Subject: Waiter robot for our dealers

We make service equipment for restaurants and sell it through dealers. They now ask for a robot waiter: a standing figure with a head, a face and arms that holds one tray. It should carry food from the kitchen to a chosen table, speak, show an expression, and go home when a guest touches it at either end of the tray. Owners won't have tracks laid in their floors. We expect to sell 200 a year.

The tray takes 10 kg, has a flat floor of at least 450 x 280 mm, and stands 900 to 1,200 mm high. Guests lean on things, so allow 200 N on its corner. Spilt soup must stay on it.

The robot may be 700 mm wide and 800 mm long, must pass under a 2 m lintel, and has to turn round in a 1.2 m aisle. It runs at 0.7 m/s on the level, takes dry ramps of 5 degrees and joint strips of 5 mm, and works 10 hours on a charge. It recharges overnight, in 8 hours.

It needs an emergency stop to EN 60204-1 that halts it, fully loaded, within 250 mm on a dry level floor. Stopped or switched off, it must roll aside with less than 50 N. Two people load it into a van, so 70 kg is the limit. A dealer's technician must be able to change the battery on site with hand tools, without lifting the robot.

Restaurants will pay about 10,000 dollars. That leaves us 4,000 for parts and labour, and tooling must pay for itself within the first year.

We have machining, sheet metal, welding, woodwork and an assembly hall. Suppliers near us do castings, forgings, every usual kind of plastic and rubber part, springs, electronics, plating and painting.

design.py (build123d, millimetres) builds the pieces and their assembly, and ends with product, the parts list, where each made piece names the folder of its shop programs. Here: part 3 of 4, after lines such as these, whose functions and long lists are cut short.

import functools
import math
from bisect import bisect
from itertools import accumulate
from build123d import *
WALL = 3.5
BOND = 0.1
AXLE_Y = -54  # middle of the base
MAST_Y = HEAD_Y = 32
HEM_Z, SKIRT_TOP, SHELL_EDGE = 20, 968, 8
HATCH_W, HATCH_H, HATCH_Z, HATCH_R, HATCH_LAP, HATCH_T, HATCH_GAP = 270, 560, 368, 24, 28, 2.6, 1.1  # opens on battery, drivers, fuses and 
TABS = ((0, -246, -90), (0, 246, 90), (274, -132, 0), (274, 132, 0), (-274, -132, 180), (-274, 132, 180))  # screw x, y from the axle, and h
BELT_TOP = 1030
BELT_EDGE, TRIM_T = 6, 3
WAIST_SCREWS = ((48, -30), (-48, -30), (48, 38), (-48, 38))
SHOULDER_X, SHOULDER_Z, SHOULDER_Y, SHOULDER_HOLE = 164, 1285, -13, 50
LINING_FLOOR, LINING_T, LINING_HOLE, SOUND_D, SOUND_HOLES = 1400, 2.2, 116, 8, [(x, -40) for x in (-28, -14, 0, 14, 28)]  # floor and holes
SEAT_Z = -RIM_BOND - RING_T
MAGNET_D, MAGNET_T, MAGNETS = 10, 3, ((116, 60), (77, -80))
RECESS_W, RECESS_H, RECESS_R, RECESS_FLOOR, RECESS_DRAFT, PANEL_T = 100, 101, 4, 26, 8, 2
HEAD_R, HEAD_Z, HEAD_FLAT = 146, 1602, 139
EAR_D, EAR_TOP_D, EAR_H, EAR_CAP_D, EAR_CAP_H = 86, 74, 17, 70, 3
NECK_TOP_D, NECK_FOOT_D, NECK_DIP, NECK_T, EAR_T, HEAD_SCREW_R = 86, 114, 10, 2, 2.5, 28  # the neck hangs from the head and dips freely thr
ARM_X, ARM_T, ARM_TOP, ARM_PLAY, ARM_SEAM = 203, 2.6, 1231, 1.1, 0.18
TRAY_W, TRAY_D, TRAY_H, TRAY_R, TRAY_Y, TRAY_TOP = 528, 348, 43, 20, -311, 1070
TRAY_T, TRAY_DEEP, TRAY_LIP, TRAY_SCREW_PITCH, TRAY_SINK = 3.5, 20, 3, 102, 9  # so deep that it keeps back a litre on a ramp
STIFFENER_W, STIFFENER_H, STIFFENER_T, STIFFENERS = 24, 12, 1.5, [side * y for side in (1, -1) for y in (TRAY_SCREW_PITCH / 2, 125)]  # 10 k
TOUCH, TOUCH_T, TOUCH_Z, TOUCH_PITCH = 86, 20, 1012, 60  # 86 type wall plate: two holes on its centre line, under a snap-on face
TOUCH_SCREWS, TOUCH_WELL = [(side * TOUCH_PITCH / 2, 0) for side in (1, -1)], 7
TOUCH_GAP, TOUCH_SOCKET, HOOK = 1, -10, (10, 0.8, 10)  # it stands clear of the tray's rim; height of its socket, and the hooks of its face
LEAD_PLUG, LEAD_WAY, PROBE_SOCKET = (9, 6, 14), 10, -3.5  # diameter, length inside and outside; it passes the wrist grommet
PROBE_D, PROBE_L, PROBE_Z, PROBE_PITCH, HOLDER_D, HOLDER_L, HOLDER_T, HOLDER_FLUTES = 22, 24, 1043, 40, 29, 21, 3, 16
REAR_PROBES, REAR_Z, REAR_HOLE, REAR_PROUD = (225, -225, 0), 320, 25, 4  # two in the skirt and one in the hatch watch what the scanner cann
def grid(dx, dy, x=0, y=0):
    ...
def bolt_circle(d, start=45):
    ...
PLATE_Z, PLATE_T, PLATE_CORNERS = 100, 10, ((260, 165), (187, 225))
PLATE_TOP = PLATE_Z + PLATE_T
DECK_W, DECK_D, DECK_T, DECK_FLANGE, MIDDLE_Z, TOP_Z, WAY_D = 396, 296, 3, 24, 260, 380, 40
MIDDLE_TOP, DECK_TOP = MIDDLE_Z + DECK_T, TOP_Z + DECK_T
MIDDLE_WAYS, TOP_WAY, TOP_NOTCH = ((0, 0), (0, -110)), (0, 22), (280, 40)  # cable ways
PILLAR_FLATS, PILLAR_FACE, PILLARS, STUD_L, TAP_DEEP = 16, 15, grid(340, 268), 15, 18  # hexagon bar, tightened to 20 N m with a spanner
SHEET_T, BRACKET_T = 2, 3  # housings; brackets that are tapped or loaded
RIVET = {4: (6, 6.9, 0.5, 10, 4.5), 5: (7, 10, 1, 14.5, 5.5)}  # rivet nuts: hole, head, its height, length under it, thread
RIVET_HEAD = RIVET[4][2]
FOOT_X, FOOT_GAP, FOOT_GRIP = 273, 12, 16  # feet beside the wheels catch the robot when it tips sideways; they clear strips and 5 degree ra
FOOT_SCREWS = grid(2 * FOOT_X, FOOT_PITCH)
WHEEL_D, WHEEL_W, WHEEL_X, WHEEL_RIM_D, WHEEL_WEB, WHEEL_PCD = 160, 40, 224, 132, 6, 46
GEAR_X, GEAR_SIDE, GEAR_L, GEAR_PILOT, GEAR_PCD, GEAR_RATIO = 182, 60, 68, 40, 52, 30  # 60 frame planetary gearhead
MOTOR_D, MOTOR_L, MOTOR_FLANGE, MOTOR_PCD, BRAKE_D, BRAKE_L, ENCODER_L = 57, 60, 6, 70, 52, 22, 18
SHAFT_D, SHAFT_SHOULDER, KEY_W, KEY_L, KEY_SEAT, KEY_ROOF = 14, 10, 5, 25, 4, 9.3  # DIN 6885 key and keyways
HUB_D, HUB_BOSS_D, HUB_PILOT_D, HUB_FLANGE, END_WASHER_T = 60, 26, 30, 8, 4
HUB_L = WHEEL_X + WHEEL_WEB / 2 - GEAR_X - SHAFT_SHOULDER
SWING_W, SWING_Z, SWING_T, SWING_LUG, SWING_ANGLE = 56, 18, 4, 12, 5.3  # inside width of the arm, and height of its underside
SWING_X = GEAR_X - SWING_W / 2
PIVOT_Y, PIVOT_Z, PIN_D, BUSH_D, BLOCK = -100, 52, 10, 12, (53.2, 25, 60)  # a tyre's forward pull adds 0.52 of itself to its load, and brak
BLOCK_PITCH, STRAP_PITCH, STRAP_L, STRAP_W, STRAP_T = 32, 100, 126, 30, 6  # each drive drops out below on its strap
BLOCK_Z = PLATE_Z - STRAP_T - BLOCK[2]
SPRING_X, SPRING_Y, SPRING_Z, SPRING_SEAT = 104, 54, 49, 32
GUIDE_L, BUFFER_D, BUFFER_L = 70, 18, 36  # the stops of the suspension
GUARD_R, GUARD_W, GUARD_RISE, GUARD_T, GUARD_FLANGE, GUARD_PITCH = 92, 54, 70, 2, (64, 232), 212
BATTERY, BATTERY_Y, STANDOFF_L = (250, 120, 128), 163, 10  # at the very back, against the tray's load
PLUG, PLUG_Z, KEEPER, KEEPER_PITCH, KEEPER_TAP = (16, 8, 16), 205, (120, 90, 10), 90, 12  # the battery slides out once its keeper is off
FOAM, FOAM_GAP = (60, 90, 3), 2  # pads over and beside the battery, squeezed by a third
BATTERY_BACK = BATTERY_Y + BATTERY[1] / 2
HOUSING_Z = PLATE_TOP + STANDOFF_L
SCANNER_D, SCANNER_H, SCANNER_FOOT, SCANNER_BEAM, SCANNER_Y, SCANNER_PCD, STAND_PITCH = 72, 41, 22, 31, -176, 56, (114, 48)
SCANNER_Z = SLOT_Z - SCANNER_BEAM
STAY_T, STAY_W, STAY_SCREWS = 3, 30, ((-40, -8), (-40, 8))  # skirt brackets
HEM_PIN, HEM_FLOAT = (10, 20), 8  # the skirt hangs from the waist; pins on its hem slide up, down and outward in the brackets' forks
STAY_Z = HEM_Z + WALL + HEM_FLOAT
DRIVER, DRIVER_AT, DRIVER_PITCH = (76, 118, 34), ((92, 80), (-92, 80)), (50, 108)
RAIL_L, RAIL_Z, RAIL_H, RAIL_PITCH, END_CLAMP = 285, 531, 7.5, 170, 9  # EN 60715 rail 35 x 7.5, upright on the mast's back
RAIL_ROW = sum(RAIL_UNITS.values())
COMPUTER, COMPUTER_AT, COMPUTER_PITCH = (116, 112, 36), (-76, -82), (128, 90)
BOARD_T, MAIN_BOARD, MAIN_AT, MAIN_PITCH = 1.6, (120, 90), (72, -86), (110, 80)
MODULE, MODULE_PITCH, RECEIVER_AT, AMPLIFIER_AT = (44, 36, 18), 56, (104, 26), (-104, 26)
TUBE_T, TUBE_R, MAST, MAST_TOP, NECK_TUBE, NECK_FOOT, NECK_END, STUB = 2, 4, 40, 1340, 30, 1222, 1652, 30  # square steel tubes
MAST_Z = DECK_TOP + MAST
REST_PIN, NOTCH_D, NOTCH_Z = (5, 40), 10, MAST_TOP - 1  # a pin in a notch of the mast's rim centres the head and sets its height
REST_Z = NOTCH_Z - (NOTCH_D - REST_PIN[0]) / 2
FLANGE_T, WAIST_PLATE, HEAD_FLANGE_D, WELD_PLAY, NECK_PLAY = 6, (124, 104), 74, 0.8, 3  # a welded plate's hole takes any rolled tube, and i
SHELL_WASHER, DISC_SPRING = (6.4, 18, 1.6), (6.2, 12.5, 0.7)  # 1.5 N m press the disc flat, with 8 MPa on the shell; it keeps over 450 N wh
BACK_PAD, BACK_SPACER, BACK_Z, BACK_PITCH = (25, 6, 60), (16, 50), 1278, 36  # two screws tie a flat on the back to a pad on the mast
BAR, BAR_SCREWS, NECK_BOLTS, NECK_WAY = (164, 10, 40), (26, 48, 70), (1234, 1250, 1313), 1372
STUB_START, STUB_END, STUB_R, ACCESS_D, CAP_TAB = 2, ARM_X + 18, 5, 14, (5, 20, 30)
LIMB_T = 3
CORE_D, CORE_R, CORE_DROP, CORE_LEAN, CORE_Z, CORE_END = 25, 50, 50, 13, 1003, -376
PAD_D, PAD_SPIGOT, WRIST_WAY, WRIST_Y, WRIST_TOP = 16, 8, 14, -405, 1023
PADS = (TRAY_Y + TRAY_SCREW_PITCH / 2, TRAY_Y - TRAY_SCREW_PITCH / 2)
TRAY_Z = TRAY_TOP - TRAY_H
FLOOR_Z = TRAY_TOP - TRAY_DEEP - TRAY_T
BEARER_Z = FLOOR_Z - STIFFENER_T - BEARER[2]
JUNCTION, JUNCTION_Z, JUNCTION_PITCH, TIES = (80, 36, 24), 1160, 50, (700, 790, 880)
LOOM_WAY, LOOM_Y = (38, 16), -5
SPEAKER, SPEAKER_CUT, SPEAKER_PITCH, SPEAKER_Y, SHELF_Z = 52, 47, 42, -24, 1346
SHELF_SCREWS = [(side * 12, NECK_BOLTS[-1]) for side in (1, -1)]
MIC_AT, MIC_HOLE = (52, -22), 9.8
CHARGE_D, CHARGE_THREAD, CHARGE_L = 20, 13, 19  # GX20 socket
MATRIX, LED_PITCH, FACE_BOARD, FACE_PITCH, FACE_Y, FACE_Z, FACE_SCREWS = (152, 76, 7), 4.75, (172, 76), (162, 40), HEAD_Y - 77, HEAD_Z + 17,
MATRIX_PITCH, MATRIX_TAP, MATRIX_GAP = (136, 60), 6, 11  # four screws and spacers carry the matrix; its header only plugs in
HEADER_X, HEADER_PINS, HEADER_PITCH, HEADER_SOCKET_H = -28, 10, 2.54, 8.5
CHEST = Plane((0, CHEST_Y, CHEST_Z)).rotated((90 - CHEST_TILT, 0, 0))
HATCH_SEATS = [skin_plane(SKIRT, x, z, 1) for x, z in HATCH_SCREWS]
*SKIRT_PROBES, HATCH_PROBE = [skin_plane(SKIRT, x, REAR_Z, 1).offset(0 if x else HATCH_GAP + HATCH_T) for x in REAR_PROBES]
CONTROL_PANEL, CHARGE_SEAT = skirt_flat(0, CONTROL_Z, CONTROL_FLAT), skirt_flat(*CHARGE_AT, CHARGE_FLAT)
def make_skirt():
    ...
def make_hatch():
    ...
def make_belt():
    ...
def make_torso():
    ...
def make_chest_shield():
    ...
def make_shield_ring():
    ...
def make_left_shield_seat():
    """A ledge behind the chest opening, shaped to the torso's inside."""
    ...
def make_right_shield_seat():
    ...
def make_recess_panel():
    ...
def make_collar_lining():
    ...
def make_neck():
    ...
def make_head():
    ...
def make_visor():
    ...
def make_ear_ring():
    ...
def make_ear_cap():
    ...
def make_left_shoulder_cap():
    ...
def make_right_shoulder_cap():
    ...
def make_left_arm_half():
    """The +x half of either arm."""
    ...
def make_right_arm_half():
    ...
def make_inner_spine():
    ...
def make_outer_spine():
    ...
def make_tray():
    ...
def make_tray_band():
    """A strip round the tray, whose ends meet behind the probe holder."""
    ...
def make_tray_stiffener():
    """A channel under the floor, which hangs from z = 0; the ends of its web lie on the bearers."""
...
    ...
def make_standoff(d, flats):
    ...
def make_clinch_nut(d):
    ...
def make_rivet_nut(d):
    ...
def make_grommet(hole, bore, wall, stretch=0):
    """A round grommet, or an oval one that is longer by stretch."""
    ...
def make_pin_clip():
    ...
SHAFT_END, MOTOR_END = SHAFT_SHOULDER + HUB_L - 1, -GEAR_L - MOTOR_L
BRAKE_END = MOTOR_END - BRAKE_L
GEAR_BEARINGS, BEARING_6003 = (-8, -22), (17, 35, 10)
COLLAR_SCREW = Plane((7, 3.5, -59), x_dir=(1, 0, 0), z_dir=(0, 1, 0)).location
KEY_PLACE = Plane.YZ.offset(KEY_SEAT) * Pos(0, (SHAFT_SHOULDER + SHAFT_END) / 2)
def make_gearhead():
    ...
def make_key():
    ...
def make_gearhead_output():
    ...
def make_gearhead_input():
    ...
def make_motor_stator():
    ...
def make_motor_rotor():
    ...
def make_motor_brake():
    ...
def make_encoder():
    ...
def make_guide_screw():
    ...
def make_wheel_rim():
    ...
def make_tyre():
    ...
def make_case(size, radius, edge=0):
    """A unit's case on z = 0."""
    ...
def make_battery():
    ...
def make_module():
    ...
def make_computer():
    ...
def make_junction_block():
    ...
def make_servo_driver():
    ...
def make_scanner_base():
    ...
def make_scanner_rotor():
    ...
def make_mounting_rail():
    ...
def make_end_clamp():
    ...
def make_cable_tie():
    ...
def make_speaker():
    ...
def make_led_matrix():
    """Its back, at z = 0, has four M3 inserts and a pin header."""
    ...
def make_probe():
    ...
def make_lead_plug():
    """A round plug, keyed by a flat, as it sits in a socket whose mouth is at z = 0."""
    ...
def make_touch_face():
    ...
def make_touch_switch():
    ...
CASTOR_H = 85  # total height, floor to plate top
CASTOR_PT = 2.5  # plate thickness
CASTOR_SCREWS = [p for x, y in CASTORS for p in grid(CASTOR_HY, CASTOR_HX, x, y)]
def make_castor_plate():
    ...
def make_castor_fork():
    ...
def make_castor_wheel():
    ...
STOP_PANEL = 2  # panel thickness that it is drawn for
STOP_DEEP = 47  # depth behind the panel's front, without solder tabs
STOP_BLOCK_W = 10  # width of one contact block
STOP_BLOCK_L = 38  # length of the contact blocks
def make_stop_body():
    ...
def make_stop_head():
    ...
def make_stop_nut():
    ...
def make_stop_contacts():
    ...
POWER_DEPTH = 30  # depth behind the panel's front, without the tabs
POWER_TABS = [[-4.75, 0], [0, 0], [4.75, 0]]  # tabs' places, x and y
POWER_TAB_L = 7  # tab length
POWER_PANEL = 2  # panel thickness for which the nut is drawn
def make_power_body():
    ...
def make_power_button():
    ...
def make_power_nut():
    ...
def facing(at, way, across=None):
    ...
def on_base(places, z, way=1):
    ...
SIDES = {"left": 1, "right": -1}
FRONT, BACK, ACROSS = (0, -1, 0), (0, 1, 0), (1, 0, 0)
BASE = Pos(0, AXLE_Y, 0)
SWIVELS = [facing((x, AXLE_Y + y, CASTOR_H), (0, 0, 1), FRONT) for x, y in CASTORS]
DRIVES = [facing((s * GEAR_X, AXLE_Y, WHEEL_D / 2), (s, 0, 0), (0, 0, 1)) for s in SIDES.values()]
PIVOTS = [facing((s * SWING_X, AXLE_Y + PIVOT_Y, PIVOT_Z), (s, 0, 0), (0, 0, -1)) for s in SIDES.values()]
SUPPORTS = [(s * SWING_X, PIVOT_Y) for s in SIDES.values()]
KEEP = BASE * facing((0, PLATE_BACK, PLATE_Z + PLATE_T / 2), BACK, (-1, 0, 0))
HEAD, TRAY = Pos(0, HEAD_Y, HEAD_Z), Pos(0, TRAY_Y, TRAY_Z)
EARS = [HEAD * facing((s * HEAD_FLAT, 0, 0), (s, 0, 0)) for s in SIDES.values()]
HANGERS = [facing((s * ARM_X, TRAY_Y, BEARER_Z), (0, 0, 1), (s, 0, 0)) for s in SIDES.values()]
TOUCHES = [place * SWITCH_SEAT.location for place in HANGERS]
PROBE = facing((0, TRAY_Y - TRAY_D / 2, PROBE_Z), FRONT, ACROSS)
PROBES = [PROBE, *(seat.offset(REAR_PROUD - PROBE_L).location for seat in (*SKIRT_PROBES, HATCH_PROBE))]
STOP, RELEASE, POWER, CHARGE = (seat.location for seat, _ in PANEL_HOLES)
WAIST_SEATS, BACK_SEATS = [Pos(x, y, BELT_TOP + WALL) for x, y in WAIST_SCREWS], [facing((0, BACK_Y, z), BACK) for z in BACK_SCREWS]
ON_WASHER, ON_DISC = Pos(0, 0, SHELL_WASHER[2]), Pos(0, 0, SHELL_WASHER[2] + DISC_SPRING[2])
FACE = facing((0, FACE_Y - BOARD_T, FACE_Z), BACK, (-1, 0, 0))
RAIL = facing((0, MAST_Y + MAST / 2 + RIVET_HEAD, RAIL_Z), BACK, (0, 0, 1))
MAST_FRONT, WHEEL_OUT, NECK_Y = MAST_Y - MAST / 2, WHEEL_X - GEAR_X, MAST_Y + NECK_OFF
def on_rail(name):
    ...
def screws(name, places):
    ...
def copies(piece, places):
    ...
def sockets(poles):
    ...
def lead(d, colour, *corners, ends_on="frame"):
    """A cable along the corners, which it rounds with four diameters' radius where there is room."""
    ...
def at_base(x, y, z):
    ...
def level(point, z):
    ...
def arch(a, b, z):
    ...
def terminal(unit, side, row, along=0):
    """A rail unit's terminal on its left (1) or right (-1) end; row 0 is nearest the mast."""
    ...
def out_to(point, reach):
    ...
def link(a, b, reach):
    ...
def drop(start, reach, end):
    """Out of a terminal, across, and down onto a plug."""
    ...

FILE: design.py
def driver_plug(k, plug):
    """Plugs 0 to 3, from the middle outward: motor, encoder, bus, supply."""
    x, y = DRIVER_AT[k]
    return at_base(x + math.copysign(18, x) * (plug - 1.5), y + 40, MIDDLE_TOP + DRIVER[2])


def socket(name, across=0):
    x, y, _ = MAIN_SOCKETS[name]
    return at_base(MAIN_AT[0] + x + across, MAIN_AT[1] + y, DECK_TOP + STANDOFF_L + BOARD_T + SOCKET_H)


def computer_port(across):
    return at_base(COMPUTER_AT[0] + across, COMPUTER_AT[1] + COMPUTER[1] / 2, DECK_TOP + 26)


def riser(start, low, x, y, high):
    """From a plug up to low, across to the way in the top deck, and on up to high."""
    spot = at_base(TOP_WAY[0] + x, TOP_WAY[1] + y, low)
    return start, level(start, low), spot, level(spot, high)


def up_the_mast(x, d, start):
    y = MAST_FRONT - d / 2 - 0.3
    return (x, y, start), (x, y, SKIRT_TOP - 70), (x, LOOM_Y, SKIRT_TOP - 30), (x, LOOM_Y, JUNCTION_Z - JUNCTION[1] / 2)


def power_cables():
    cables = []
    for colour, x, reach, end in (("red", 4, 66, terminal("Fuse holder-1", -1, 2)), ("black", -4, 94, terminal("Terminal block-1", -1, 2))):
        pole = at_base(x, BATTERY_BACK + PLUG[2], PLUG_Z)
        cables.append(lead(4, colour, pole, pole + (0, 16, 0), pole + (0, 16, 50), level(out_to(end, reach), TOP_Z - 5), out_to(end, reach), end))
    for d, colour, a, b, side, row, along, reach in (
            (3, "red", "Fuse holder-1", "Circuit breaker-1", 1, 2, 1, 59), (3, "red", "Circuit breaker-1", "Main relay-1", -1, 2, 0, 62),
            (3, "red", "Circuit breaker-1", "Control fuse-1", -1, 1, 1, 59), (3, "red", "Charge fuse-1", "Circuit breaker-1", -1, 0, -6, 59),
            (2.5, "red", "Charge fuse-1", "Charge diode-1", 1, 2, 0, 59), (3, "red", "Main relay-1", "Terminal block-1", 1, 2, 6, 75),
            (3, "red", "Inrush limiter-1", "Terminal block-1", 1, 2, -3, 70), (3, "red", "Inrush limiter-1", "Drive relay-1", -1, 2, 1, 59),
            (3, "red", "Drive relay-1", "Drive relay-2", 1, 2, 1, 59),
            (5, "grey", "Converter 12 V-1", "Terminal block-1", -1, 0, 0, 66), (5, "grey", "Converter 5 V-1", "Terminal block-1", -1, 2, 10, 68)):
        cables.append(lead(d, colour, *link(terminal(a, side, row), terminal(b, side, row, along), reach)))
    for colour, unit, apart in (("red", "Drive relay-2", 4), ("black", "Terminal block-1", -4)):  # to the right driver, and under the top deck to the left one
        cables.append(lead(3, colour, *drop(terminal(unit, -1, 1, 3), 70, driver_plug(1, 3) + (apart, 0, 0))))
        start, end, low = terminal(unit, -1, 1, -3), driver_plug(0, 3) - (apart, 0, 0), 360 - apart
        behind = Vector(apart - 104, start.Y, low)
        cables.append(lead(3, colour, start, level(behind, start.Z), behind, (80, start.Y, low), level(end, low), end))
    for k, (side, s) in enumerate(SIDES.items()):
        start = terminal("Brake terminal-1", -1, 2, -1.5 * s)
        aside, ways = out_to(start, 78 - 3 * s), [at_base(s * x, y, z) for x, y, z in ((9, 2, 232), (6, -7, 220), (4, 10, 226))]
        runs = (*(arch(driver_plug(k, plug), ways[plug], 322 + 6 * plug) for plug in (0, 1)), (start, *arch(aside, ways[2], 338)))
        for run, (d, colour, along, across) in zip(runs, ((6, "orange", MOTOR_END + 16, MOTOR_D), (5, "grey", BRAKE_END - ENCODER_L / 2, BRAKE_D - 2), (3, "blue", MOTOR_END - BRAKE_L / 2, BRAKE_D))):
            x = GEAR_X + along  # motor, encoder and brake, each with a slack bow
            cables.append(lead(d, colour, *run, (s * (x + 28), run[-1].Y, run[-1].Z - 40), at_base(s * x, 0, 142), at_base(s * x, 0, (WHEEL_D + across) / 2), ends_on=f"{side} suspension"))
    return cables


def button_tab(place, k, along=0):
    """Tabs 0 to 2 of a button: normally closed, normally open, common."""
    return (place * Pos(*POWER_TABS[k], 2 - along - POWER_DEPTH - POWER_TAB_L)).position


def control_cables():
    cables = []
    for d, colour, a, b, side, row, along, reach in (
            (2.5, "orange", "Control terminal-1", "Safety relay-1", 1, 2, 0, 64),  # the control rail to its contacts
            (2, "orange", "Control terminal-1", "Main relay-1", -1, 1, 0, 56), (2, "black", "Main relay-1", "Terminal block-1", -1, 0, -10, 70),  # its coil
            (3, "grey", "Drive relay-1", "Safety relay-1", -1, 0, 6, 65), (3, "grey", "Drive relay-2", "Safety relay-1", -1, 0, 1, 59),  # coil's plus and mirror contact
            (2, "black", "Drive relay-1", "Terminal block-1", 1, 1, 8, 64), (2, "black", "Drive relay-2", "Terminal block-1", 1, 1, 3, 60),  # coil's minus
            (2, "black", "Brake terminal-1", "Terminal block-1", 1, 1, -2, 56)):  # the brakes' minus
        cables.append(lead(d, colour, *link(terminal(a, side, row), terminal(b, side, row, along), reach)))
    stop = (STOP * Pos(-STOP_BLOCK_W, 5 - STOP_BLOCK_L / 2, 8 - STOP_DEEP)).position
    for d, colour, unit, along, reach, end in (
            (2.5, "red", "Control fuse-1", 0, 74, button_tab(POWER, 1)), (2.5, "orange", "Control terminal-1", 0, 70, button_tab(POWER, 2)),
            (4, "yellow", "Safety relay-1", -3, 66, stop), (2.5, "blue", "Safety relay-1", 6, 61, button_tab(RELEASE, 0)), (2.5, "blue", "Brake terminal-1", 0, 57, button_tab(RELEASE, 2))):
        start = terminal(unit, 1, 0, along)
        over = level(out_to(start, reach), end.Z - 60)
        cables.append(lead(d, colour, start, out_to(start, reach), over, end - CONTROL_PANEL.z_dir * 18 + (4 * d * (end is stop), 0, 0), end))
    live, feed, behind = button_tab(POWER, 1), button_tab(RELEASE, 1), CONTROL_PANEL.z_dir * -9
    cables.append(lead(2, "red", live, live + behind, feed + behind, feed))  # the release is fed ahead of the power switch
    for k, s in enumerate(SIDES.values()):  # quick stop
        cables.append(lead(2.5, "yellow", *drop(terminal("Safety relay-1", s, 1, 5), 84, driver_plug(k, 2) + (-5 * s, -3, 0))))
    return cables


def charge_cables():
    def climb(apart):
        pin = CHARGE * Pos(apart, 0, -CHARGE_L)
        return pin.position, (pin * Pos(0, 0, -14)).position, at_base(-150 - apart, DECK_D / 2 + 36, MIDDLE_TOP + 30)

    cables = []
    for colour, apart, end in (("brown", 0, terminal("Charge diode-1", -1, 2)), ("black", 4, terminal("Terminal block-1", -1, 2, -8))):
        cables.append(lead(2.5, colour, *climb(apart), at_base(-124 - apart, DECK_D / 2 + 4, DECK_TOP), out_to(end, 116 + apart), end))
    *run, behind = climb(-4)
    spot, end = at_base(TOP_WAY[0] + 8, TOP_WAY[1] - 4, 372), socket("charger")
    return cables + [lead(2.5, "grey", *run, behind, at_base(-128, DECK_D / 2 - 40, spot.Z), spot, level(spot, 428), level(end, 428), end)]


def logic_cables():
    cables = []
    for d, unit, end in ((2, "Control terminal-1", socket("supply", 4)), (3, "Safety relay-1", socket("relay")), (3, "Converter 12 V-1", socket("supply")), (3, "Converter 5 V-1", socket("supply", -4))):
        cables.append(lead(d, "grey", *drop(terminal(unit, 1, 1, -2), 82, end)))
    cables.append(lead(2.5, "black", *link(terminal("Converter 12 V-1", 1, 2, 3), terminal("Terminal block-1", 1, 2, 12), 60)))  # the logic's 0 V to the battery's minus
    start, port = terminal("Converter 12 V-1", 1, 1, 8), computer_port(48)
    cables.append(lead(4, "black", start, out_to(start, 70), (70, -30, start.Z), level(port + (0, 20, 0), start.Z), port + (0, 20, 0), port))
    for k, (side, s) in enumerate(SIDES.items()):
        end, high = socket(f"{side} driver"), 418 + 6 * k
        cables.append(lead(3, "grey", *riser(driver_plug(k, 2), 345, 7 * s, 5, high), level(end, high), end))
    for place, (x, y, low, high, across) in zip(PROBES[1:], ((1, -10, 350, 432, 5), (-5, 11, 352, 440, -5), (0, 11, 346, 436, 0))):
        start = place * Pos(0, PROBE_SOCKET, -LEAD_PLUG[2])
        inside, spot, end = (start * Pos(0, 0, -14)).position, at_base(TOP_WAY[0] + x, TOP_WAY[1] + y, low), socket("rear", across)
        behind = at_base(0.65 * inside.X, DECK_D / 2 + 4, low)  # it passes behind the pillars
        cables.append(lead(3, "white", start.position, inside, behind, spot, level(spot, high), (end.X, spot.Y - 30, high), level(end, high), end))
    port, way = computer_port(38), at_base(*MIDDLE_WAYS[1], SCANNER_Z + 12)
    cables.append(lead(4, "black", at_base(0, SCANNER_Y + SCANNER_D / 2, way.Z), *riser(way, 362, -6, -6, port.Z), port + (0, 38, 0), port))
    port, end = at_base(COMPUTER_AT[0] + COMPUTER[0] / 2, MAIN_AT[1] + MAIN_SOCKETS["computer"][1], DECK_TOP + 32), socket("computer")
    cables.append(lead(3, "grey", port, level(end, port.Z), end))
    amplifier, receiver = (at_base(*at, DECK_TOP + MODULE[2]) for at in (AMPLIFIER_AT, RECEIVER_AT))
    port = computer_port(16)
    return cables + [lead(3, "black", port, *arch(port + (0, 18, 0), amplifier + (10, -8, 0), 442)), lead(3, "grey", *arch(receiver, socket("receiver"), 426)),
                     lead(7, "grey", socket("loom"), level(socket("loom"), 446), *up_the_mast(-6, 7, 480)),
                     lead(5, "black", amplifier, level(amplifier, 450), *up_the_mast(-12.5, 5, 500))]


def body_cables():
    top = JUNCTION_Z + JUNCTION[1] / 2
    microphone = (36, -7, top), (36, -7, top + 20), (57, -38, SHOULDER_Z - 35), (57, -38, SHOULDER_Z + 20), (*MIC_AT, SHELF_Z), (*MIC_AT, LINING_FLOOR - 3)
    cables = [lead(3, "black", (31, -7, top), (31, -7, top + 20), (31, -38, SHOULDER_Z - 35), (31, -38, SHOULDER_Z + 8), (8, -38, SHELF_Z - 38), (8, -38, SHELF_Z - 25)),
              *[lead(1.6, colour, *[(x + apart, y, z) for x, y, z in microphone]) for colour, apart in (("white", -1), ("black", 1))],
              lead(4, "grey", (-27, 4, top), (-27, 4, top + 25), (-36, MAST_Y, SHOULDER_Z - 35), (-40, NECK_Y, NECK_WAY), (0, NECK_Y, NECK_WAY),
                   (0, NECK_Y + 6, NECK_END + 24), (0, FACE_Y + 55, NECK_END + 24), (0, FACE_Y + 25, FACE_Z + FACE_SOCKET[1]), (0, FACE_Y + SOCKET_H, FACE_Z + FACE_SOCKET[1]))]

    under = BEARER_Z - 3  # the tray's leads are laid in before the arms are closed, and plug in at both ends

    def through_arm(s, apart):
        behind, x = SHOULDER_Y + STUB / 2 + 4, s * (ARM_X - 18)
        return ((s * JUNCTION[0] / 2, 0, JUNCTION_Z + apart), (s * (105 - apart), behind, JUNCTION_Z + apart), (s * (125 - apart), behind, SHOULDER_Z + apart), (x + s * apart, behind, SHOULDER_Z + apart),
                (x + s * apart, behind + apart, SHOULDER_Z - 35), (x, -24 + apart, 1195), (x, -54 + apart, CORE_Z + 30), (x, -100, CORE_Z - apart), (x, CORE_END + 4, CORE_Z - apart),
                (s * (ARM_X + apart), WRIST_Y, CORE_Z - 6), (s * (ARM_X + apart), WRIST_Y, under))

    for s in SIDES.values():  # each hangs in a short loop under the tray's end
        plug = Vector(s * (TRAY_W / 2 + TOUCH_GAP - LEAD_PLUG[2]), TRAY_Y, TOUCH_Z + TOUCH_SOCKET)
        bend = plug - (s * 12, 0, 0)
        cables.append(lead(3, "black", *through_arm(s, 2), (plug.X, WRIST_Y, under), (plug.X, WRIST_Y + 20, TOUCH_Z - 4), plug - (s * 4, 40, 0), bend, plug))
    plug = (PROBE * Pos(0, PROBE_SOCKET, -LEAD_PLUG[2])).position
    return cables + [lead(3, "white", *through_arm(-1, -2), (-110, WRIST_Y, under), (-60, WRIST_Y - 10, TRAY_Z + 2), (-24, plug.Y + 24, TRAY_Z + 2), plug + (0, 12, 0), plug)]


if __name__ == "__main__":
    arms = [Pos(s * ARM_X, 0, 0) for s in SIDES.values()]
    main_posts = on_base(MAIN_SCREWS, DECK_TOP)
    face_posts = [facing((x, FACE_Y + STANDOFF_L, FACE_Z + z), FRONT) for x, z in grid(*FACE_PITCH)]
    pack = BASE * Pos(0, BATTERY_Y, HOUSING_Z + SHEET_T + BATTERY[2] / 2)
    foam_places = [pack * Rot(0, turn, 0) * Pos(0, 0, -size / 2 - FOAM_GAP) for turn, size in ((90, BATTERY[0]), (180, BATTERY[2]), (270, BATTERY[0]))]
    foam_places.append(KEEP * Pos(0, KEEPER[1] - KEEPER[2] - FOAM[0] / 2) * Rot(180, 0, 90))
    tube_nuts = [*[facing((0, MAST_FRONT, z), FRONT) for z in JUNCTION_SCREWS], *[facing((0, MAST_FRONT + MAST, z), BACK) for z in RAIL_SCREWS],
                 *[facing((0, NECK_Y - NECK_TUBE / 2, NECK_FOOT + z), FRONT) for z in NECK_NUTS]]
    assembly = Compound(children=[
        BASE * Pos(0, 0, PLATE_Z) * make_bottom_plate(),  # Bottom plate-1
        *copies(make_castor_block(), SWIVELS),  # Castor block
        *copies(make_castor_plate(), SWIVELS),  # Castor plate
        *copies(make_castor_fork(), SWIVELS),  # Castor fork
        *copies(make_castor_wheel(), SWIVELS),  # Castor wheel
        *screws("Castor screw", on_base(CASTOR_SCREWS, CASTOR_H - CASTOR_PT, -1)),  # Castor screw
        *copies(make_side_foot(), on_base([(FOOT_X, 0), (-FOOT_X, 0)], FOOT_GAP)),  # Side foot
        *screws("Foot screw", on_base(FOOT_SCREWS, PLATE_Z - FOOT_GRIP, -1)),  # Foot screw
        *copies(make_pivot_strap(), on_base(SUPPORTS, PLATE_Z - STRAP_T)),  # Pivot strap
        *screws("Strap screw", on_base(STRAP_SCREWS, PLATE_Z - STRAP_T, -1)),  # Strap screw
        *copies(make_pivot_block(), on_base(SUPPORTS, BLOCK_Z)),  # Pivot block
        *screws("Block screw", on_base(BLOCK_SCREWS, PLATE_Z)),  # Block screw
        *copies(stepped((BUSH_D, -11, 0), (18, 0, 1), bores=[(PIN_D, -11, 1)]), [p * Rot(turn, 0, 0) * Pos(0, 0, BLOCK[0] / 2) for p in PIVOTS for turn in (0, 180)]),  # Pivot bush
        BASE * Pos(SWING_X, 0, 0) * make_left_swing_arm(),  # Left swing arm-1
        BASE * Pos(-SWING_X, 0, 0) * make_right_swing_arm(),  # Right swing arm-1
        *copies(make_pivot_pin(), [p * Pos(0, 0, SWING_W / 2 + SWING_T) for p in PIVOTS]),  # Pivot pin
        *copies(make_pin_clip(), [p * Pos(0, 0, SWING_W / 2 + SWING_T - PIN_GRIP - 1) for p in PIVOTS]),  # Pin clip
        *copies(make_gearhead(), DRIVES),  # Gearhead
        *copies(make_ring(*BEARING_6003), [d * Pos(0, 0, z) for d in DRIVES for z in GEAR_BEARINGS]),  # Gearhead bearing
        *copies(make_gearhead_output(), DRIVES),  # Gearhead output
        *copies(make_gearhead_input(), DRIVES),  # Gearhead input
        *screws("Collar screw", [d * COLLAR_SCREW for d in DRIVES]),  # Collar screw
        *screws("Gearhead screw", [d * Pos(x, y, SWING_T) for d in DRIVES for x, y in bolt_circle(GEAR_PCD)]),  # Gearhead screw
        *copies(make_motor_stator(), DRIVES),  # Motor stator
        *copies(make_motor_rotor(), DRIVES),  # Motor rotor
        *copies(make_motor_brake(), DRIVES),  # Motor brake
        *copies(make_encoder(), DRIVES),  # Encoder
        *screws("Motor screw", [d * facing((x, y, -GEAR_L - MOTOR_FLANGE), (0, 0, -1)) for d in DRIVES for x, y in bolt_circle(MOTOR_PCD)]),  # Motor screw
        *copies(make_key(), [d * KEY_PLACE for d in DRIVES]),  # Key
        *copies(make_wheel_hub(), [d * Pos(0, 0, SHAFT_SHOULDER) for d in DRIVES]),  # Wheel hub
        *copies(make_ring(5.3, 20, END_WASHER_T), [d * Pos(0, 0, SHAFT_SHOULDER + HUB_L) for d in DRIVES]),  # Shaft washer
        *screws("Shaft screw", [d * Pos(0, 0, SHAFT_SHOULDER + HUB_L + END_WASHER_T) for d in DRIVES]),  # Shaft screw
        *copies(make_wheel_rim(), [d * Pos(0, 0, WHEEL_OUT) for d in DRIVES]),  # Wheel rim
        *copies(make_tyre(), [d * Pos(0, 0, WHEEL_OUT) for d in DRIVES]),  # Tyre
        *screws("Wheel screw", [d * Pos(x, y, WHEEL_OUT + WHEEL_WEB / 2) for d in DRIVES for x, y in bolt_circle(WHEEL_PCD)]),  # Wheel screw
        *copies(make_guide_screw(), on_base(GUIDES, PLATE_Z, -1)),  # Guide screw
        *copies(make_ring(10.4, BUFFER_D, BUFFER_L), on_base(GUIDES, PLATE_Z, -1)),  # Buffer
        *copies(make_spring(), on_base(GUIDES, SPRING_Z)),  # Spring
        *copies(make_wheel_guard(), on_base([(WHEEL_X, 0), (-WHEEL_X, 0)], PLATE_TOP)),  # Wheel guard
        *screws("Guard screw", on_base(GUARD_SCREWS, PLATE_TOP + GUARD_T)),  # Guard screw
        *copies(make_standoff(5, 8), on_base(HOUSING_SCREWS, PLATE_TOP)),  # Housing standoff
        BASE * Pos(0, BATTERY_Y, HOUSING_Z) * make_battery_tray(),  # Battery tray-1
        BASE * Pos(0, BATTERY_Y, HOUSING_Z + SHEET_T) * make_battery(),  # Battery-1
        BASE * facing((0, BATTERY_BACK, PLUG_Z), BACK, ACROSS) * make_case(PLUG, 2),  # Battery plug-1
        KEEP * make_battery_keeper(),  # Battery keeper-1
        *screws("Keeper screw", [KEEP * Pos(x, y, BRACKET_T) for x, y in KEEPER_HOLES]),  # Keeper screw
        BASE * Pos(0, BATTERY_Y, HOUSING_Z + SHEET_T) * make_battery_cover(),  # Battery cover-1
        *copies(make_case(FOAM, 2), foam_places),  # Battery pad
        *screws("Housing screw", on_base(HOUSING_SCREWS, HOUSING_Z + 2 * SHEET_T)),  # Housing screw
        BASE * Pos(0, SCANNER_Y, PLATE_TOP) * make_scanner_bracket(),  # Scanner bracket-1
        *screws("Stand screw", on_base(STAND_SCREWS, PLATE_TOP + SHEET_T)),  # Stand screw
        BASE * Pos(0, SCANNER_Y, SCANNER_Z) * make_scanner_base(),  # Scanner base-1
        BASE * Pos(0, SCANNER_Y, SCANNER_Z) * make_scanner_rotor(),  # Scanner rotor-1
        *screws("Scanner screw", on_base(SCANNER_SCREWS, SCANNER_Z - SHEET_T, -1)),  # Scanner screw
        *copies(make_lower_pillar(), on_base(PILLARS, PLATE_TOP)),  # Lower pillar
        *screws("Pillar screw", on_base(PILLARS, PLATE_Z, -1)),  # Pillar screw
        *copies(stepped((8, -2 * STUD_L, 0)), on_base(PILLARS, MIDDLE_Z + STUD_L + 1)),  # Pillar stud
        BASE * Pos(0, 0, MIDDLE_Z) * make_middle_deck(),  # Middle deck-1
        *copies(make_grommet(WAY_D, 32, DECK_T), on_base(MIDDLE_WAYS, MIDDLE_Z) + on_base([TOP_WAY], TOP_Z)),  # Deck grommet
        *copies(make_clinch_nut(4), on_base(DRIVER_SCREWS, MIDDLE_Z, -1) + on_base(COMPUTER_SCREWS, TOP_Z, -1)),  # Deck nut
        *copies(make_servo_driver(), on_base(DRIVER_AT, MIDDLE_TOP)),  # Servo driver
        *screws("Driver screw", on_base(DRIVER_SCREWS, MIDDLE_TOP + SHEET_T)),  # Driver screw
        RAIL * make_mounting_rail(),  # Mounting rail-1
        *screws("Rail screw", [RAIL * Pos(z - RAIL_Z, 0, 1) for z in RAIL_SCREWS]),  # Rail screw
        on_rail("Fuse holder-1"),  # Fuse holder-1
        on_rail("Circuit breaker-1"),  # Circuit breaker-1
        on_rail("Charge fuse-1"),  # Charge fuse-1
        on_rail("Control fuse-1"),  # Control fuse-1
        on_rail("Charge diode-1"),  # Charge diode-1
        on_rail("Main relay-1"),  # Main relay-1
        on_rail("Inrush limiter-1"),  # Inrush limiter-1
        on_rail("Control terminal-1"),  # Control terminal-1
        on_rail("Drive relay-1"),  # Drive relay-1
        on_rail("Drive relay-2"),  # Drive relay-2
        on_rail("Safety relay-1"),  # Safety relay-1
        on_rail("Brake terminal-1"),  # Brake terminal-1
        on_rail("Terminal block-1"),  # Terminal block-1
        on_rail("Converter 12 V-1"),  # Converter 12 V-1
        on_rail("Converter 5 V-1"),  # Converter 5 V-1
        *copies(make_end_clamp(), [RAIL * Pos(end * (RAIL_ROW + END_CLAMP) / 2, 0) for end in (-1, 1)]),  # End clamp
        *copies(make_upper_pillar(), on_base(PILLARS, MIDDLE_TOP)),  # Upper pillar
        BASE * Pos(0, 0, TOP_Z) * make_top_deck(),  # Top deck-1
        BASE * Pos(*COMPUTER_AT, DECK_TOP) * make_computer(),  # Computer-1
        *screws("Computer screw", on_base(COMPUTER_SCREWS, DECK_TOP + SHEET_T)),  # Computer screw
        *copies(make_standoff(3, 5.5), main_posts + face_posts),  # Board standoff
        BASE * Pos(*MAIN_AT, DECK_TOP + STANDOFF_L) * make_main_board(),  # Main board-1
        *sockets(2),  # Socket XH2
        *sockets(3),  # Socket XH3
        *sockets(4),  # Socket XH4
        *sockets(5),  # Socket XH5
        *sockets(6),  # Socket XH6
        *sockets(7),  # Socket XH7
        *sockets(8),  # Socket XH8
        *sockets(10),  # Socket XH10
        *screws("Board screw", [place * Pos(0, 0, STANDOFF_L + BOARD_T) for place in main_posts + face_posts]),  # Board screw
        BASE * Pos(*RECEIVER_AT, DECK_TOP) * make_module(),  # Receiver-1
        BASE * Pos(*AMPLIFIER_AT, DECK_TOP) * make_module(),  # Amplifier-1
        *screws("Module screw", on_base(MODULE_SCREWS, DECK_TOP + SHEET_T)),  # Module screw
        *copies(make_foot_rail(), [facing((x, AXLE_Y + DECK_D / 2, DECK_TOP + MAST / 2), FRONT, (-1, 0, 0)) for x, _ in PILLARS[::2]]),  # Foot rail
        facing((MAST / 2 - PILLARS[0][0], MAST_Y, DECK_TOP + MAST / 2), ACROSS, (0, 0, 1)) * make_foot_beam(),  # Foot beam-1
        Pos(0, MAST_Y, MAST_Z) * make_mast(),  # Mast-1
        *copies(make_rivet_nut(4), tube_nuts),  # Tube rivet nut
        Pos(0, 0, SKIRT_TOP - WALL - FLANGE_T) * make_waist_plate(),  # Waist plate-1
        Pos(0, LOOM_Y, SKIRT_TOP - WALL - FLANGE_T) * make_grommet(LOOM_WAY[1], 12, FLANGE_T, LOOM_WAY[0] - LOOM_WAY[1]),  # Waist grommet-1
        Pos(0, MAST_FRONT - BAR[1] / 2, SHOULDER_Z) * make_shoulder_bar(),  # Shoulder bar-1
        Pos(0, MAST_FRONT + MAST + BACK_PAD[1] / 2, BACK_Z) * make_back_pad(),  # Back pad-1
        *screws("Mast screw", on_base(PILLARS, DECK_TOP + TUBE_T)),  # Mast screw
        *copies(make_cable_tie(), [Pos(0, MAST_Y, z) for z in TIES]),  # Cable tie
        facing((0, MAST_FRONT - RIVET_HEAD, JUNCTION_Z), FRONT, ACROSS) * make_junction_block(),  # Junction block-1
        *screws("Junction screw", [facing((0, MAST_FRONT - RIVET_HEAD - SHEET_T, z), FRONT) for z in JUNCTION_SCREWS]),  # Junction screw
        Location() * make_skirt(),  # Skirt-1
        *copies(make_skirt_bracket(), [BASE * place * Pos(0, 0, STAY_Z) for place in STAYS]),  # Skirt bracket
        *screws("Bracket screw", on_base(STAY_HOLES, PLATE_Z - STAY_T, -1)),  # Bracket screw
        *copies(make_ring(5, *HEM_PIN), on_base([tab[:2] for tab in TABS], HEM_Z + WALL)),  # Hem pin
        *screws("Hem screw", on_base([tab[:2] for tab in TABS], HEM_Z, -1)),  # Hem screw
        *copies(make_rivet_nut(5), [seat.location for seat in HATCH_SEATS]),  # Hatch rivet nut
        Location() * make_hatch(),  # Hatch-1
        *copies(make_grommet(REAR_HOLE, PROBE_D - 0.4, WALL), [seat.offset(-WALL).location for seat in SKIRT_PROBES]),  # Skirt grommet
        HATCH_PROBE.offset(-HATCH_T).location * make_grommet(REAR_HOLE, PROBE_D - 0.4, HATCH_T),  # Hatch grommet-1
        *copies(make_ring(5.3, 10, 1), [seat.offset(HATCH_GAP + HATCH_T).location for seat in HATCH_SEATS]),  # Hatch washer
        *screws("Hatch screw", [seat.offset(HATCH_GAP + HATCH_T + 0.8).location for seat in HATCH_SEATS]),  # Hatch screw
        Location() * make_belt(),  # Belt-1

        *copies(make_waist_spacer(), [Pos(x, y, (SKIRT_TOP + BELT_TOP) / 2) for x, y in WAIST_SCREWS]),  # Waist spacer
        Location() * make_torso(),  # Torso-1
        *copies(make_ring(SHELL_WASHER[0], *BACK_SPACER), [seat * Pos(0, 0, -WALL - BACK_SPACER[1]) for seat in BACK_SEATS]),  # Back spacer
        *copies(make_ring(*SHELL_WASHER), WAIST_SEATS),  # Waist washer
        *copies(make_ring(*SHELL_WASHER), BACK_SEATS),  # Back washer
        *copies(make_ring(*DISC_SPRING), [seat * ON_WASHER for seat in WAIST_SEATS + BACK_SEATS]),  # Disc spring
        *screws("Waist screw", [seat * ON_DISC for seat in WAIST_SEATS]),  # Waist screw
        *screws("Back screw", [seat * ON_DISC for seat in BACK_SEATS]),  # Back screw
        STOP * make_stop_body(),  # Stop button-1
        STOP * make_stop_head(),  # Stop head-1
        STOP * Pos(0, 0, STOP_PANEL - WALL) * make_stop_nut(),  # Stop nut-1
        STOP * make_stop_contacts(),  # Stop contacts-1
        POWER * make_power_body(),  # Power switch-1
        POWER * make_power_button(),  # Power button-1
        POWER * Pos(0, 0, POWER_PANEL - WALL) * make_power_nut(),  # Power switch nut-1
        RELEASE * make_power_body(),  # Release switch-1
        RELEASE * make_power_button(),  # Release button-1
        RELEASE * Pos(0, 0, POWER_PANEL - WALL) * make_power_nut(),  # Release switch nut-1
        CHARGE * stepped((24, 0, 2.5), (CHARGE_D, -CHARGE_THREAD, 0), (16, -CHARGE_L, -CHARGE_THREAD), bores=[(17, -8, 3)]),  # Charge socket-1
        CHARGE * Pos(0, 0, -WALL - 2.5) * make_nut(CHARGE_D, 23, 2.5),  # Charge socket nut-1
        CHEST.location * make_chest_shield(),  # Chest shield-1
        CHEST.offset(SEAT_Z).location * make_shield_ring(),  # Shield ring-1
        CHEST.location * make_left_shield_seat(),  # Left shield seat-1
        CHEST.location * make_right_shield_seat(),  # Right shield seat-1
        *copies(stepped((MAGNET_D, 0, MAGNET_T)), [CHEST.location * Pos(s * x, y, SEAT_Z - BOND - MAGNET_T) for s in SIDES.values() for x, y in MAGNETS]),  # Magnet
        CHEST.offset(RECESS_FLOOR + 0.1).location * make_recess_panel(),  # Recess panel-1
        Pos(0, MAST_FRONT, SHELF_Z) * make_speaker_bracket(),  # Speaker bracket-1
        *screws("Shelf screw", [facing((x, MAST_FRONT - BRACKET_T, z), FRONT) for x, z in SHELF_SCREWS]),  # Shelf screw
        Pos(0, SPEAKER_Y, SHELF_Z) * make_speaker(),  # Speaker-1
        *screws("Speaker screw", [Pos(x, y, SHELF_Z + 1.5) for x, y in grid(SPEAKER_PITCH, SPEAKER_PITCH, 0, SPEAKER_Y)]),  # Speaker screw
        Pos(*MIC_AT, LINING_FLOOR) * stepped((9.7, -3, 1.5)),  # Microphone-1
        *copies(make_shoulder_stub(), [facing((s * STUB_START, SHOULDER_Y, SHOULDER_Z), (s, 0, 0), (0, 0, -s)) for s in SIDES.values()]),  # Shoulder stub
        *screws("Shoulder bolt", [facing((s * x, SHOULDER_Y + STUB / 2 - LIMB_T, SHOULDER_Z), FRONT) for s in SIDES.values() for x in BAR_SCREWS]),  # Shoulder bolt
        *copies(make_cap_tab(), [Pos(s * (SHOULDER_X + TRIM_T + BOND + CAP_TAB[0] / 2), SHOULDER_Y, SHOULDER_Z + STUB / 2) for s in SIDES.values()]),  # Cap tab
        *copies(make_arm_core(), arms),  # Arm core
        *copies(make_tray_pad(), [arm * Pos(0, y, CORE_Z + CORE_D / 2) for arm in arms for y in PADS]),  # Tray pad
        *copies(make_inner_spine(), arms),  # Inner spine
        *copies(make_outer_spine(), arms),  # Outer spine
        *copies(make_left_arm_half(), arms),  # Left arm half
        *copies(make_right_arm_half(), arms),  # Right arm half
        *copies(make_grommet(WRIST_WAY, 10, 4), [arm * Pos(0, WRIST_Y, WRIST_TOP - 3.5) for arm in arms]),  # Wrist grommet
        Location() * make_left_shoulder_cap(),  # Left shoulder cap-1
        Location() * make_right_shoulder_cap(),  # Right shoulder cap-1
        *copies(make_tray_bearer(), [arm * Pos(0, TRAY_Y, BEARER_Z) for arm in arms]),  # Tray bearer
        TRAY * make_tray(),  # Tray-1
        *copies(make_tray_stiffener(), [Pos(0, TRAY_Y + y, FLOOR_Z) for y in STIFFENERS]),  # Tray stiffener
        TRAY * make_tray_band(),  # Tray band-1
        *screws("Tray screw", [arm * Pos(0, y, TRAY_TOP - TRAY_DEEP) for arm in arms for y in PADS]),  # Tray screw
        *copies(make_switch_plate(), HANGERS),  # Switch plate
        *copies(make_clinch_nut(4), [place * facing((x, y, -BRACKET_T), (0, 0, -1)) for place in TOUCHES for x, y in TOUCH_SCREWS]),  # Switch nut
        *screws("Hanger screw", [place * facing((x, y, -BRACKET_T), (0, 0, -1)) for place in HANGERS for x, y in HANGER_SCREWS]),  # Hanger screw
        *copies(make_touch_switch(), TOUCHES),  # Touch switch
        *copies(make_lead_plug(), [place * Pos(0, TOUCH_SOCKET) for place in TOUCHES]),  # Touch plug
        *copies(make_touch_face(), [place * Pos(0, 0, TOUCH_T - 1) for place in TOUCHES]),  # Touch face
        *screws("Switch screw", [place * Pos(x, y, TOUCH_T - 1 - TOUCH_WELL) for place in TOUCHES for x, y in TOUCH_SCREWS]),  # Switch screw
        PROBE * make_probe_holder(),  # Probe holder-1
        *copies(make_probe(), PROBES),  # Ultrasonic probe
        *copies(make_lead_plug(), [place * Pos(0, PROBE_SOCKET) for place in PROBES]),  # Probe plug
        Location() * make_collar_lining(),  # Collar lining-1
        HEAD * Pos(0, 0, -HEAD_FLAT) * make_neck(),  # Neck-1
        Pos(0, NECK_Y, NECK_FOOT) * make_neck_tube(),  # Neck tube-1
        facing((0, NECK_Y - NECK_TUBE / 2, REST_Z), BACK) * make_ring(3, *REST_PIN),  # Rest pin-1
        facing((-NECK_TUBE / 2, NECK_Y, NECK_WAY), ACROSS) * make_grommet(WRIST_WAY, 10, TUBE_T),  # Neck grommet-1
        HEAD * Pos(0, 0, -HEAD_FLAT - NECK_T - FLANGE_T) * make_head_flange(),  # Head flange-1
        *screws("Neck screw", [facing((0, MAST_FRONT, z), FRONT) for z in NECK_BOLTS]),  # Neck screw
        HEAD * make_head(),  # Head-1
        HEAD * Pos(0, 0, WALL - HEAD_FLAT) * make_head_clamp(),  # Head clamp-1
        *screws("Head screw", [HEAD * facing((x, y, -HEAD_FLAT - NECK_T - FLANGE_T), (0, 0, -1)) for x, y in bolt_circle(2 * HEAD_SCREW_R, 0)]),  # Head screw
        FACE * Pos(0, 0, BOARD_T + STANDOFF_L) * make_face_bracket(),  # Face bracket-1
        *screws("Face screw", [facing((0, NECK_Y - NECK_TUBE / 2 - RIVET_HEAD - BRACKET_T, FACE_Z + z), FRONT) for z in FACE_SCREWS]),  # Face screw
        FACE * make_face_board(),  # Face board-1
        FACE * Pos(*FACE_SOCKET[:2], BOARD_T) * make_socket(FACE_SOCKET[2]),  # Face socket-1
        FACE * Pos(HEADER_X, 0) * make_matrix_socket(),  # Matrix socket-1
        FACE * Pos(0, 0, -MATRIX_GAP) * Rot(0, 180, 0) * make_led_matrix(),  # LED matrix-1
        *copies(make_ring(3.2, 6, MATRIX_GAP), [FACE * Pos(x, y, -MATRIX_GAP) for x, y in grid(*MATRIX_PITCH)]),  # Matrix spacer
        *screws("Matrix screw", [FACE * Pos(x, y, BOARD_T) for x, y in grid(*MATRIX_PITCH)]),  # Matrix screw
        HEAD * make_visor(),  # Visor-1
        *copies(make_ear_ring(), EARS),  # Ear ring
        *copies(make_ear_cap(), [ear * Pos(0, 0, EAR_H) for ear in EARS]),  # Ear cap
    ])

    def names(piece, count, first=1):
        return [f"{piece}-{k}" for k in range(first, first + count)]

    def share(k, **counts):
        """The copies that belong to side k, 1 or 2, from the count of each piece a side."""
        return [name for piece, count in counts.items() for name in names(piece.replace("_", " "), count, (k - 1) * count + 1)]

    def made(material, finish, *pieces, **words):
        return {name: {"folder": name.lower().replace(" ", "_"), "material": material, "finish": finish, **words} for name in pieces}

    def bought(name, material, finish, grams, *threads, **words):
        return {"bought": name, "material": material, "finish": finish, "grams": grams, **({"threads": [t for group in threads for t in group]} if threads else {}), **words}

    def threads(d, start, end, places=((0, 0),), male=False, pitch=None, frame=Location()):
        return [{"male": male, "d": d, "pitch": pitch or {3: 0.5, 4: 0.7, 5: 0.8, 8: 1.25}[d],
                 "from": list((frame * Pos(x, y, start)).position), "to": list((frame * Pos(x, y, end)).position)} for x, y in places]

    def rivet_nut(d, name, grams):
        *_, long, thread = RIVET[d]
        return bought(name, "zinc steel", "zinc steel", grams, threads(d, thread - long, -long))

    def put(what, way, travel=40):
        return {"put": [what] if isinstance(what, str) else what, "from": list(way), "travel": travel}

    def steer(what, *moves):
        return {"put": what, "path": [list(move) for move in moves]}

    def hinge(name, on, at, axis, **words):
        return {"name": name, "type": "hinge", "on": on, "moves": name, "at": list(at), "axis": list(axis), **words}

    ABOVE, BELOW = (0, 0, 1), (0, 0, -1)
    WHITE, PINK, BLACK = "#f4f4f0 paint", "#d4608f paint", "black paint"
    BOTH = [(k, side, s) for k, (side, s) in enumerate(SIDES.items(), 1)]
    POLES = [poles for *_, poles in MAIN_SOCKETS.values()]
    SOCKETS = [name for poles in sorted(set(POLES)) for name in names(f"Socket XH{poles}", POLES.count(poles))]
    MAST_NUTS, NECK_TUBE_NUTS = names("Tube rivet nut", 4), names("Tube rivet nut", len(NECK_NUTS), 5)
    GEARHEAD = "planetary gearbox, 60 frame, two stages, 30:1, 25 N m, keyed 14 shaft in two 6003-2RS"
    MOTOR = "brushless servo motor 24 V 100 W, 3000 rpm, 0.32 N m, with spring-applied brake 0.24 N m 5 W and its varistor, Hall sensors and 1000 line encoder"
    CASTOR = "apparatus swivel castor, 60 x 24 polyurethane wheel, riveted axle, trail 20, plate 60 x 60, 60 kg"
    PACK = "lithium battery pack 24 V 30 Ah, 30 A, with protection board, thermistor and XT60 plug"
    WHEEL = "drive wheel 160 x 40, non-slip rubber on an aluminium rim, 80 kg"
    SCANNER = "laser scanner, 360 degrees, 25 m, 10 Hz, 5 V 2.5 W, with its own motor"
    STOP_BUTTON = "emergency stop button 22 mm, 40 mm head, twist release, 2 NC"
    PUSH_BUTTON = "panel push button 19 mm, latching, flush, 5 A"
    RELEASE_BUTTON = "panel push button 19 mm, momentary, flush, 1 changeover, 5 A"
    TOUCH_SWITCH = "touch exit switch 86 x 86, 12 V, lit blue, with plug"
    SONAR = "ultrasonic distance sensor 22 mm, 40 kHz, 5 V, 0.2 to 2 m, with plug"

    def drive_steps(k, side, s):
        out, inward = (s, 0, 0), (-s, 0, 0)
        return [{"put": [f"{side.title()} swing arm-1"]}, put(share(k, Gearhead=1, Gearhead_bearing=2, Gearhead_output=1, Gearhead_input=1), inward, 130), put(share(k, Gearhead_screw=4), out),
                put(share(k, Motor_stator=1, Motor_rotor=1, Motor_brake=1, Encoder=1), inward), put(share(k, Motor_screw=4), inward, 100), put(f"Collar screw-{k}", (0, -s, 0), 60),
                put(f"Key-{k}", ABOVE), put(f"Wheel hub-{k}", out), put(f"Shaft washer-{k}", out), put(f"Shaft screw-{k}", out), put(share(k, Wheel_rim=1, Tyre=1), out), put(share(k, Wheel_screw=4), out),
                put(f"@{side} support", ABOVE, 100), put(f"Pivot pin-{k}", out, 140), put(f"Pin clip-{k}", ABOVE, 25), put(f"Spring-{k}", ABOVE, 70)]

    def arm_steps(k, side):
        return [{"put": [f"Arm core-{k}"]}, put(f"Shoulder stub-{k}", ABOVE), put(share(k, Tray_pad=2, Cap_tab=1), ABOVE), put(share(k, Inner_spine=1, Outer_spine=1), (-1, 0, 0), 80),
                put(f"Left arm half-{k}", ACROSS, 80), put(f"Right arm half-{k}", (-1, 0, 0), 80), put(f"Wrist grommet-{k}", ABOVE), put(f"{side.title()} shoulder cap-1", ABOVE, 130)]

    def switch_steps(k, s):
        out, inward = (s, 0, 0), (-s, 0, 0)
        return [{"put": [f"Switch plate-{k}"]}, put(share(k, Switch_nut=2), inward), put(f"Tray bearer-{k}", ABOVE), put(share(k, Hanger_screw=2), BELOW),
                put(share(k, Touch_switch=1, Touch_plug=1), out), put(share(k, Switch_screw=2), out), put(f"Touch face-{k}", out)]

    def panel_steps(seat, unit, *from_inside):
        return [put(unit, seat.z_dir, 50), *[steer([name], seat.z_dir * -90, (0, 0, -SKIRT_TOP)) for name in from_inside]]

    def probe_step(k):
        return put(share(k, Ultrasonic_probe=1, Probe_plug=1), Plane(PROBES[k - 1]).z_dir, 50)

    product = {
        "name": "Restaurant waiter robot with tray",
        "yearly": 200,
        "pieces": {
            **made("PVC", WHITE, "Skirt", inside=BLACK),
            **made("PVC", WHITE, "Torso", "Head"),
            **made("PVC", PINK, "Belt", "Left shoulder cap", "Right shoulder cap"),
            **made("ABS", WHITE, "Hatch", "Neck", "Left arm half", "Right arm half"),
            **made("ABS", PINK, "Chest shield", "Collar lining"),
            **made("resin", PINK, "Ear ring"),
            **made("resin", WHITE, "Ear cap"),
            **made("ABS", "black plastic", "Tray", "Wheel guard"),
            **made("PA6", "black plastic", "Side foot"),
            **made("ABS", "white plastic", "Inner spine", "Outer spine"),
            **made("acrylic", "#0c0606 plastic", "Visor"),  # smoked, so that the face shines through
            **made("acrylic", "white plastic", "Recess panel"),
            **made("resin", "white plastic", "Probe holder", "Left shield seat", "Right shield seat"),
            **made("aluminium 5052-H32", "#7d7a6e anodised aluminium", "Tray band"),
            **made("mild steel S235", BLACK, "Bottom plate", "Foot rail", "Foot beam", "Mast", "Waist plate", "Shoulder bar", "Neck tube", "Head flange", "Shoulder stub", "Arm core", "Tray pad", "Cap tab", "Back pad"),
            **made("mild steel S235", "zinc steel", "Left swing arm", "Right swing arm", "Skirt bracket", "Head clamp", "Pivot strap", "Shield ring"),
            **made("free-cutting steel 11SMnPb30", "zinc steel", "Lower pillar", "Upper pillar", "Wheel hub"),
            **made("steel C45", "blackened steel", "Pivot pin"),
            **made("spring steel", "steel", "Spring"),
            **made("aluminium 6061-T6", "aluminium", "Pivot block", "Castor block", "Tray bearer", "Waist spacer"),
            **made("aluminium 5052-H32", "aluminium", "Middle deck", "Top deck", "Speaker bracket", "Tray stiffener", "Switch plate"),
            **made("aluminium 5052-H32", "black anodised aluminium", "Battery tray", "Battery cover", "Battery keeper", "Scanner bracket", "Face bracket"),
            **made("FR4", "green plastic", "Main board", "Face board"),
            **{name: {"bought": size, "finish": "zinc steel"} for name, size in SCREWS.items()},
            "Deck nut": {"bought": "CLINCH M4"}, "Switch nut": {"bought": "CLINCH M4"}, "Magnet": {"bought": "MAGNET 10x3"},
            "Pillar stud": {"bought": "ROD M8x30"}, "Pin clip": {"bought": "DIN6799 8"},
            "Castor plate": bought(CASTOR, "zinc steel", "zinc steel", 78),
            "Castor fork": bought(CASTOR, "zinc steel", "zinc steel", 125),
            "Castor wheel": bought(CASTOR, "rubber", "grey plastic", 55),
            "Pivot bush": bought("flanged composite bush 10 x 12 x 12, flange 18", "steel with bronze and PTFE lining", "tin", 4),
            "Gearhead": bought(GEARHEAD, "steel", "aluminium", 680, threads(5, 0, -10, bolt_circle(GEAR_PCD)), threads(4, -GEAR_L, 10 - GEAR_L, bolt_circle(MOTOR_PCD))),
            "Gearhead bearing": bought(GEARHEAD, "bearing steel", "steel", 39),
            "Gearhead output": bought(GEARHEAD, "steel", "steel", 300, threads(5, SHAFT_END, SHAFT_END - 12)),
            "Gearhead input": bought(GEARHEAD, "steel", "steel", 40, threads(3, -4, -13, frame=COLLAR_SCREW)),
            "Motor stator": bought(MOTOR, "steel", BLACK, 650),
            "Motor rotor": bought(MOTOR, "steel", "steel", 220),
            "Motor brake": bought(MOTOR, "steel", "zinc steel", 200),
            "Encoder": bought(MOTOR, "PA6", "black plastic", 50),
            "Key": bought("parallel key DIN 6885 A 5 x 5 x 25", "steel C45", "steel", 5),
            "Shaft washer": bought("shaft end washer 5.3 x 20 x 4", "steel", "zinc steel", 9),
            **{name: bought("large washer ISO 7093 M6", "steel", "zinc steel", 3) for name in ("Waist washer", "Back washer")},
            "Disc spring": bought("disc spring 12.5 x 6.2 x 0.7, cone 0.3, drawn pressed flat", "spring steel", "blackened steel", 0.5),
            "Back spacer": bought("aluminium round spacer M6 x 50, plain, outside 16", "aluminium", "aluminium", 23),
            "Matrix spacer": bought("aluminium round spacer M3 x 11, plain, outside 6", "aluminium", "aluminium", 0.6),
            "Hatch washer": bought("EPDM washer 5.3 x 10 x 1", "rubber EPDM", "black rubber", 0.1),
            "Wheel rim": bought(WHEEL, "aluminium", "aluminium", 390),
            "Tyre": bought(WHEEL, "rubber", "black rubber", 290),
            "Guide screw": bought("shoulder screw 10 x 70, M8, ISO 7379, 12.9", "alloy steel 12.9", "blackened steel", 58, threads(8, 0, -13, male=True)),
            "Buffer": bought("hollow rubber buffer 18 x 36, for a 10 rod", "rubber", "black rubber", 7),
            "Hem pin": bought("round threaded spacer 10 x 20, M5", "brass", "nickel", 10, threads(5, 0, HEM_PIN[1])),
            "Rest pin": bought("slotted spring pin ISO 8752 5 x 40", "spring steel", "blackened steel", 4),
            "Housing standoff": bought("hexagon standoff M5 x 10, male-female", "steel", "zinc steel", 4, threads(5, 0, -6, male=True), threads(5, STANDOFF_L, 2)),
            "Board standoff": bought("hexagon standoff M3 x 10, male-female", "brass", "brass", 2, threads(3, 0, -6, male=True), threads(3, STANDOFF_L, 2)),
            "Battery": bought(PACK, "cells in a sleeve", "black plastic", 5500),
            "Battery pad": bought("self-adhesive foam pad 60 x 90 x 3", "foam", "black rubber", 2),
            "Battery plug": bought(PACK, "PA6", "yellow plastic", 7),
            "Scanner base": bought(SCANNER, "ABS", "black plastic", 140, threads(3, 0, 8, bolt_circle(SCANNER_PCD))),
            "Scanner rotor": bought(SCANNER, "ABS", "black plastic", 50),
            "Deck grommet": bought("rubber grommet 40 x 32 x 3", "rubber", "black rubber", 4, flexible=True),
            "Neck grommet": bought("rubber grommet 14 x 10 x 2", "rubber", "black rubber", 1, flexible=True),
            "Skirt grommet": bought("rubber grommet 25 x 21.6 x 3.5", "rubber", "white rubber", 2, flexible=True),
            "Hatch grommet": bought("rubber grommet 25 x 21.6 x 2.6", "rubber", "white rubber", 2, flexible=True),
            "Wrist grommet": bought("rubber grommet 14 x 10 x 4", "rubber", "black rubber", 1, flexible=True),
            "Waist grommet": bought("oval rubber grommet 38 x 16 x 6", "rubber", "black rubber", 3, flexible=True),
            "Servo driver": bought("brushless servo driver 24 V, 10 A, 20 A peak, RS-485", "aluminium", "black anodised aluminium", 280),
            "Mounting rail": bought("mounting rail EN 60715 35 x 7.5, 285 long", "steel", "zinc steel", 97),
            "Fuse holder": bought("rail fuse holder with 10 x 38 fuse 30 A", "PA6", "light grey plastic", 65),
            "Control fuse": bought("rail fuse terminal with 5 x 20 fuse 2 A", "PA6", "light grey plastic", 18),
            "Charge fuse": bought("rail fuse terminal with 5 x 20 fuse 8 A", "PA6", "light grey plastic", 18),
            "Charge diode": bought("rail blocking diode module 60 V 10 A", "PA6", "dark grey plastic", 45),
            "Inrush limiter": bought("rail DC inrush current limiter 24 V 25 A", "PA6", "dark grey plastic", 80),
            "Safety relay": bought("two-channel emergency stop safety relay 24 V 2 W, wide range (70 to 125%), with feedback loop, 2 instant and 2 off-delayed (0.8 s) safety contacts 6 A", "PA6", "yellow plastic", 170),
            "Control terminal": bought("rail terminal, 4 conductors, 24 A", "PA6", "orange plastic", 15),
            "Brake terminal": bought("rail double-level terminal, 2 poles of 3 conductors, 24 A", "PA6", "grey plastic", 20),
            "End clamp": bought("screw end clamp for rail EN 60715 35 x 7.5", "PA6", "grey plastic", 14),
            "Circuit breaker": bought("DC circuit breaker C20, 60 V", "PA6", "white plastic", 110),
            "Main relay": bought("rail power relay 40 A, coil 24 V 2 W, wide range (70 to 125%)", "PA6", "light grey plastic", 130),
            "Drive relay": bought("rail DC contactor 25 A, with force-guided mirror contact, coil 24 V 2 W, wide range (70 to 125%)", "PA6", "light grey plastic", 130),
            "Terminal block": bought("rail distribution terminal block, 2 poles, 41 A", "PA6", "blue plastic", 80),
            "Converter 12 V": bought("rail DC converter 24 V to 12 V 2.5 A", "PC", "dark grey plastic", 120),
            "Converter 5 V": bought("rail DC converter 24 V to 5 V 3 A, with output trimmer", "PC", "dark grey plastic", 70),
            "Computer": bought("fanless navigation computer with gyro, 12 V 15 W, flanged", "aluminium", "dark grey paint", 600),
            "Receiver": bought("remote control receiver 433 MHz, 4 channels, 5 V", "ABS", "black plastic", 30),
            "Amplifier": bought("audio amplifier module 5 V 3 W with microphone input, USB", "ABS", "black plastic", 40),
            "Junction block": bought("plug-in terminal block, 20 poles, keyed plugs, 8 A", "PA6", "green plastic", 70),
            **{f"Socket XH{poles}": bought(f"JST XH socket and plug, {poles} poles, 3 A", "PA6", "white plastic", 1) for poles in POLES},
            "Face socket": bought("JST PH socket and plug, 4 poles, 2 A", "PA6", "white plastic", 1),
            "Matrix socket": bought("socket strip, 10 poles, pitch 2.54, 8.5 high, 3 A, drawn without its solder tails", "PBT", "black plastic", 0.4),
            "Cable tie": bought("cable tie 4.8 x 200", "PA6", "black plastic", 1, flexible=True),
            "Hatch rivet nut": rivet_nut(5, "rivet nut M5 x 15.5, head 10, for a 3.5 wall", 2),
            "Tube rivet nut": rivet_nut(4, "rivet nut M4 x 10.5, small head, for a 2 wall", 1),
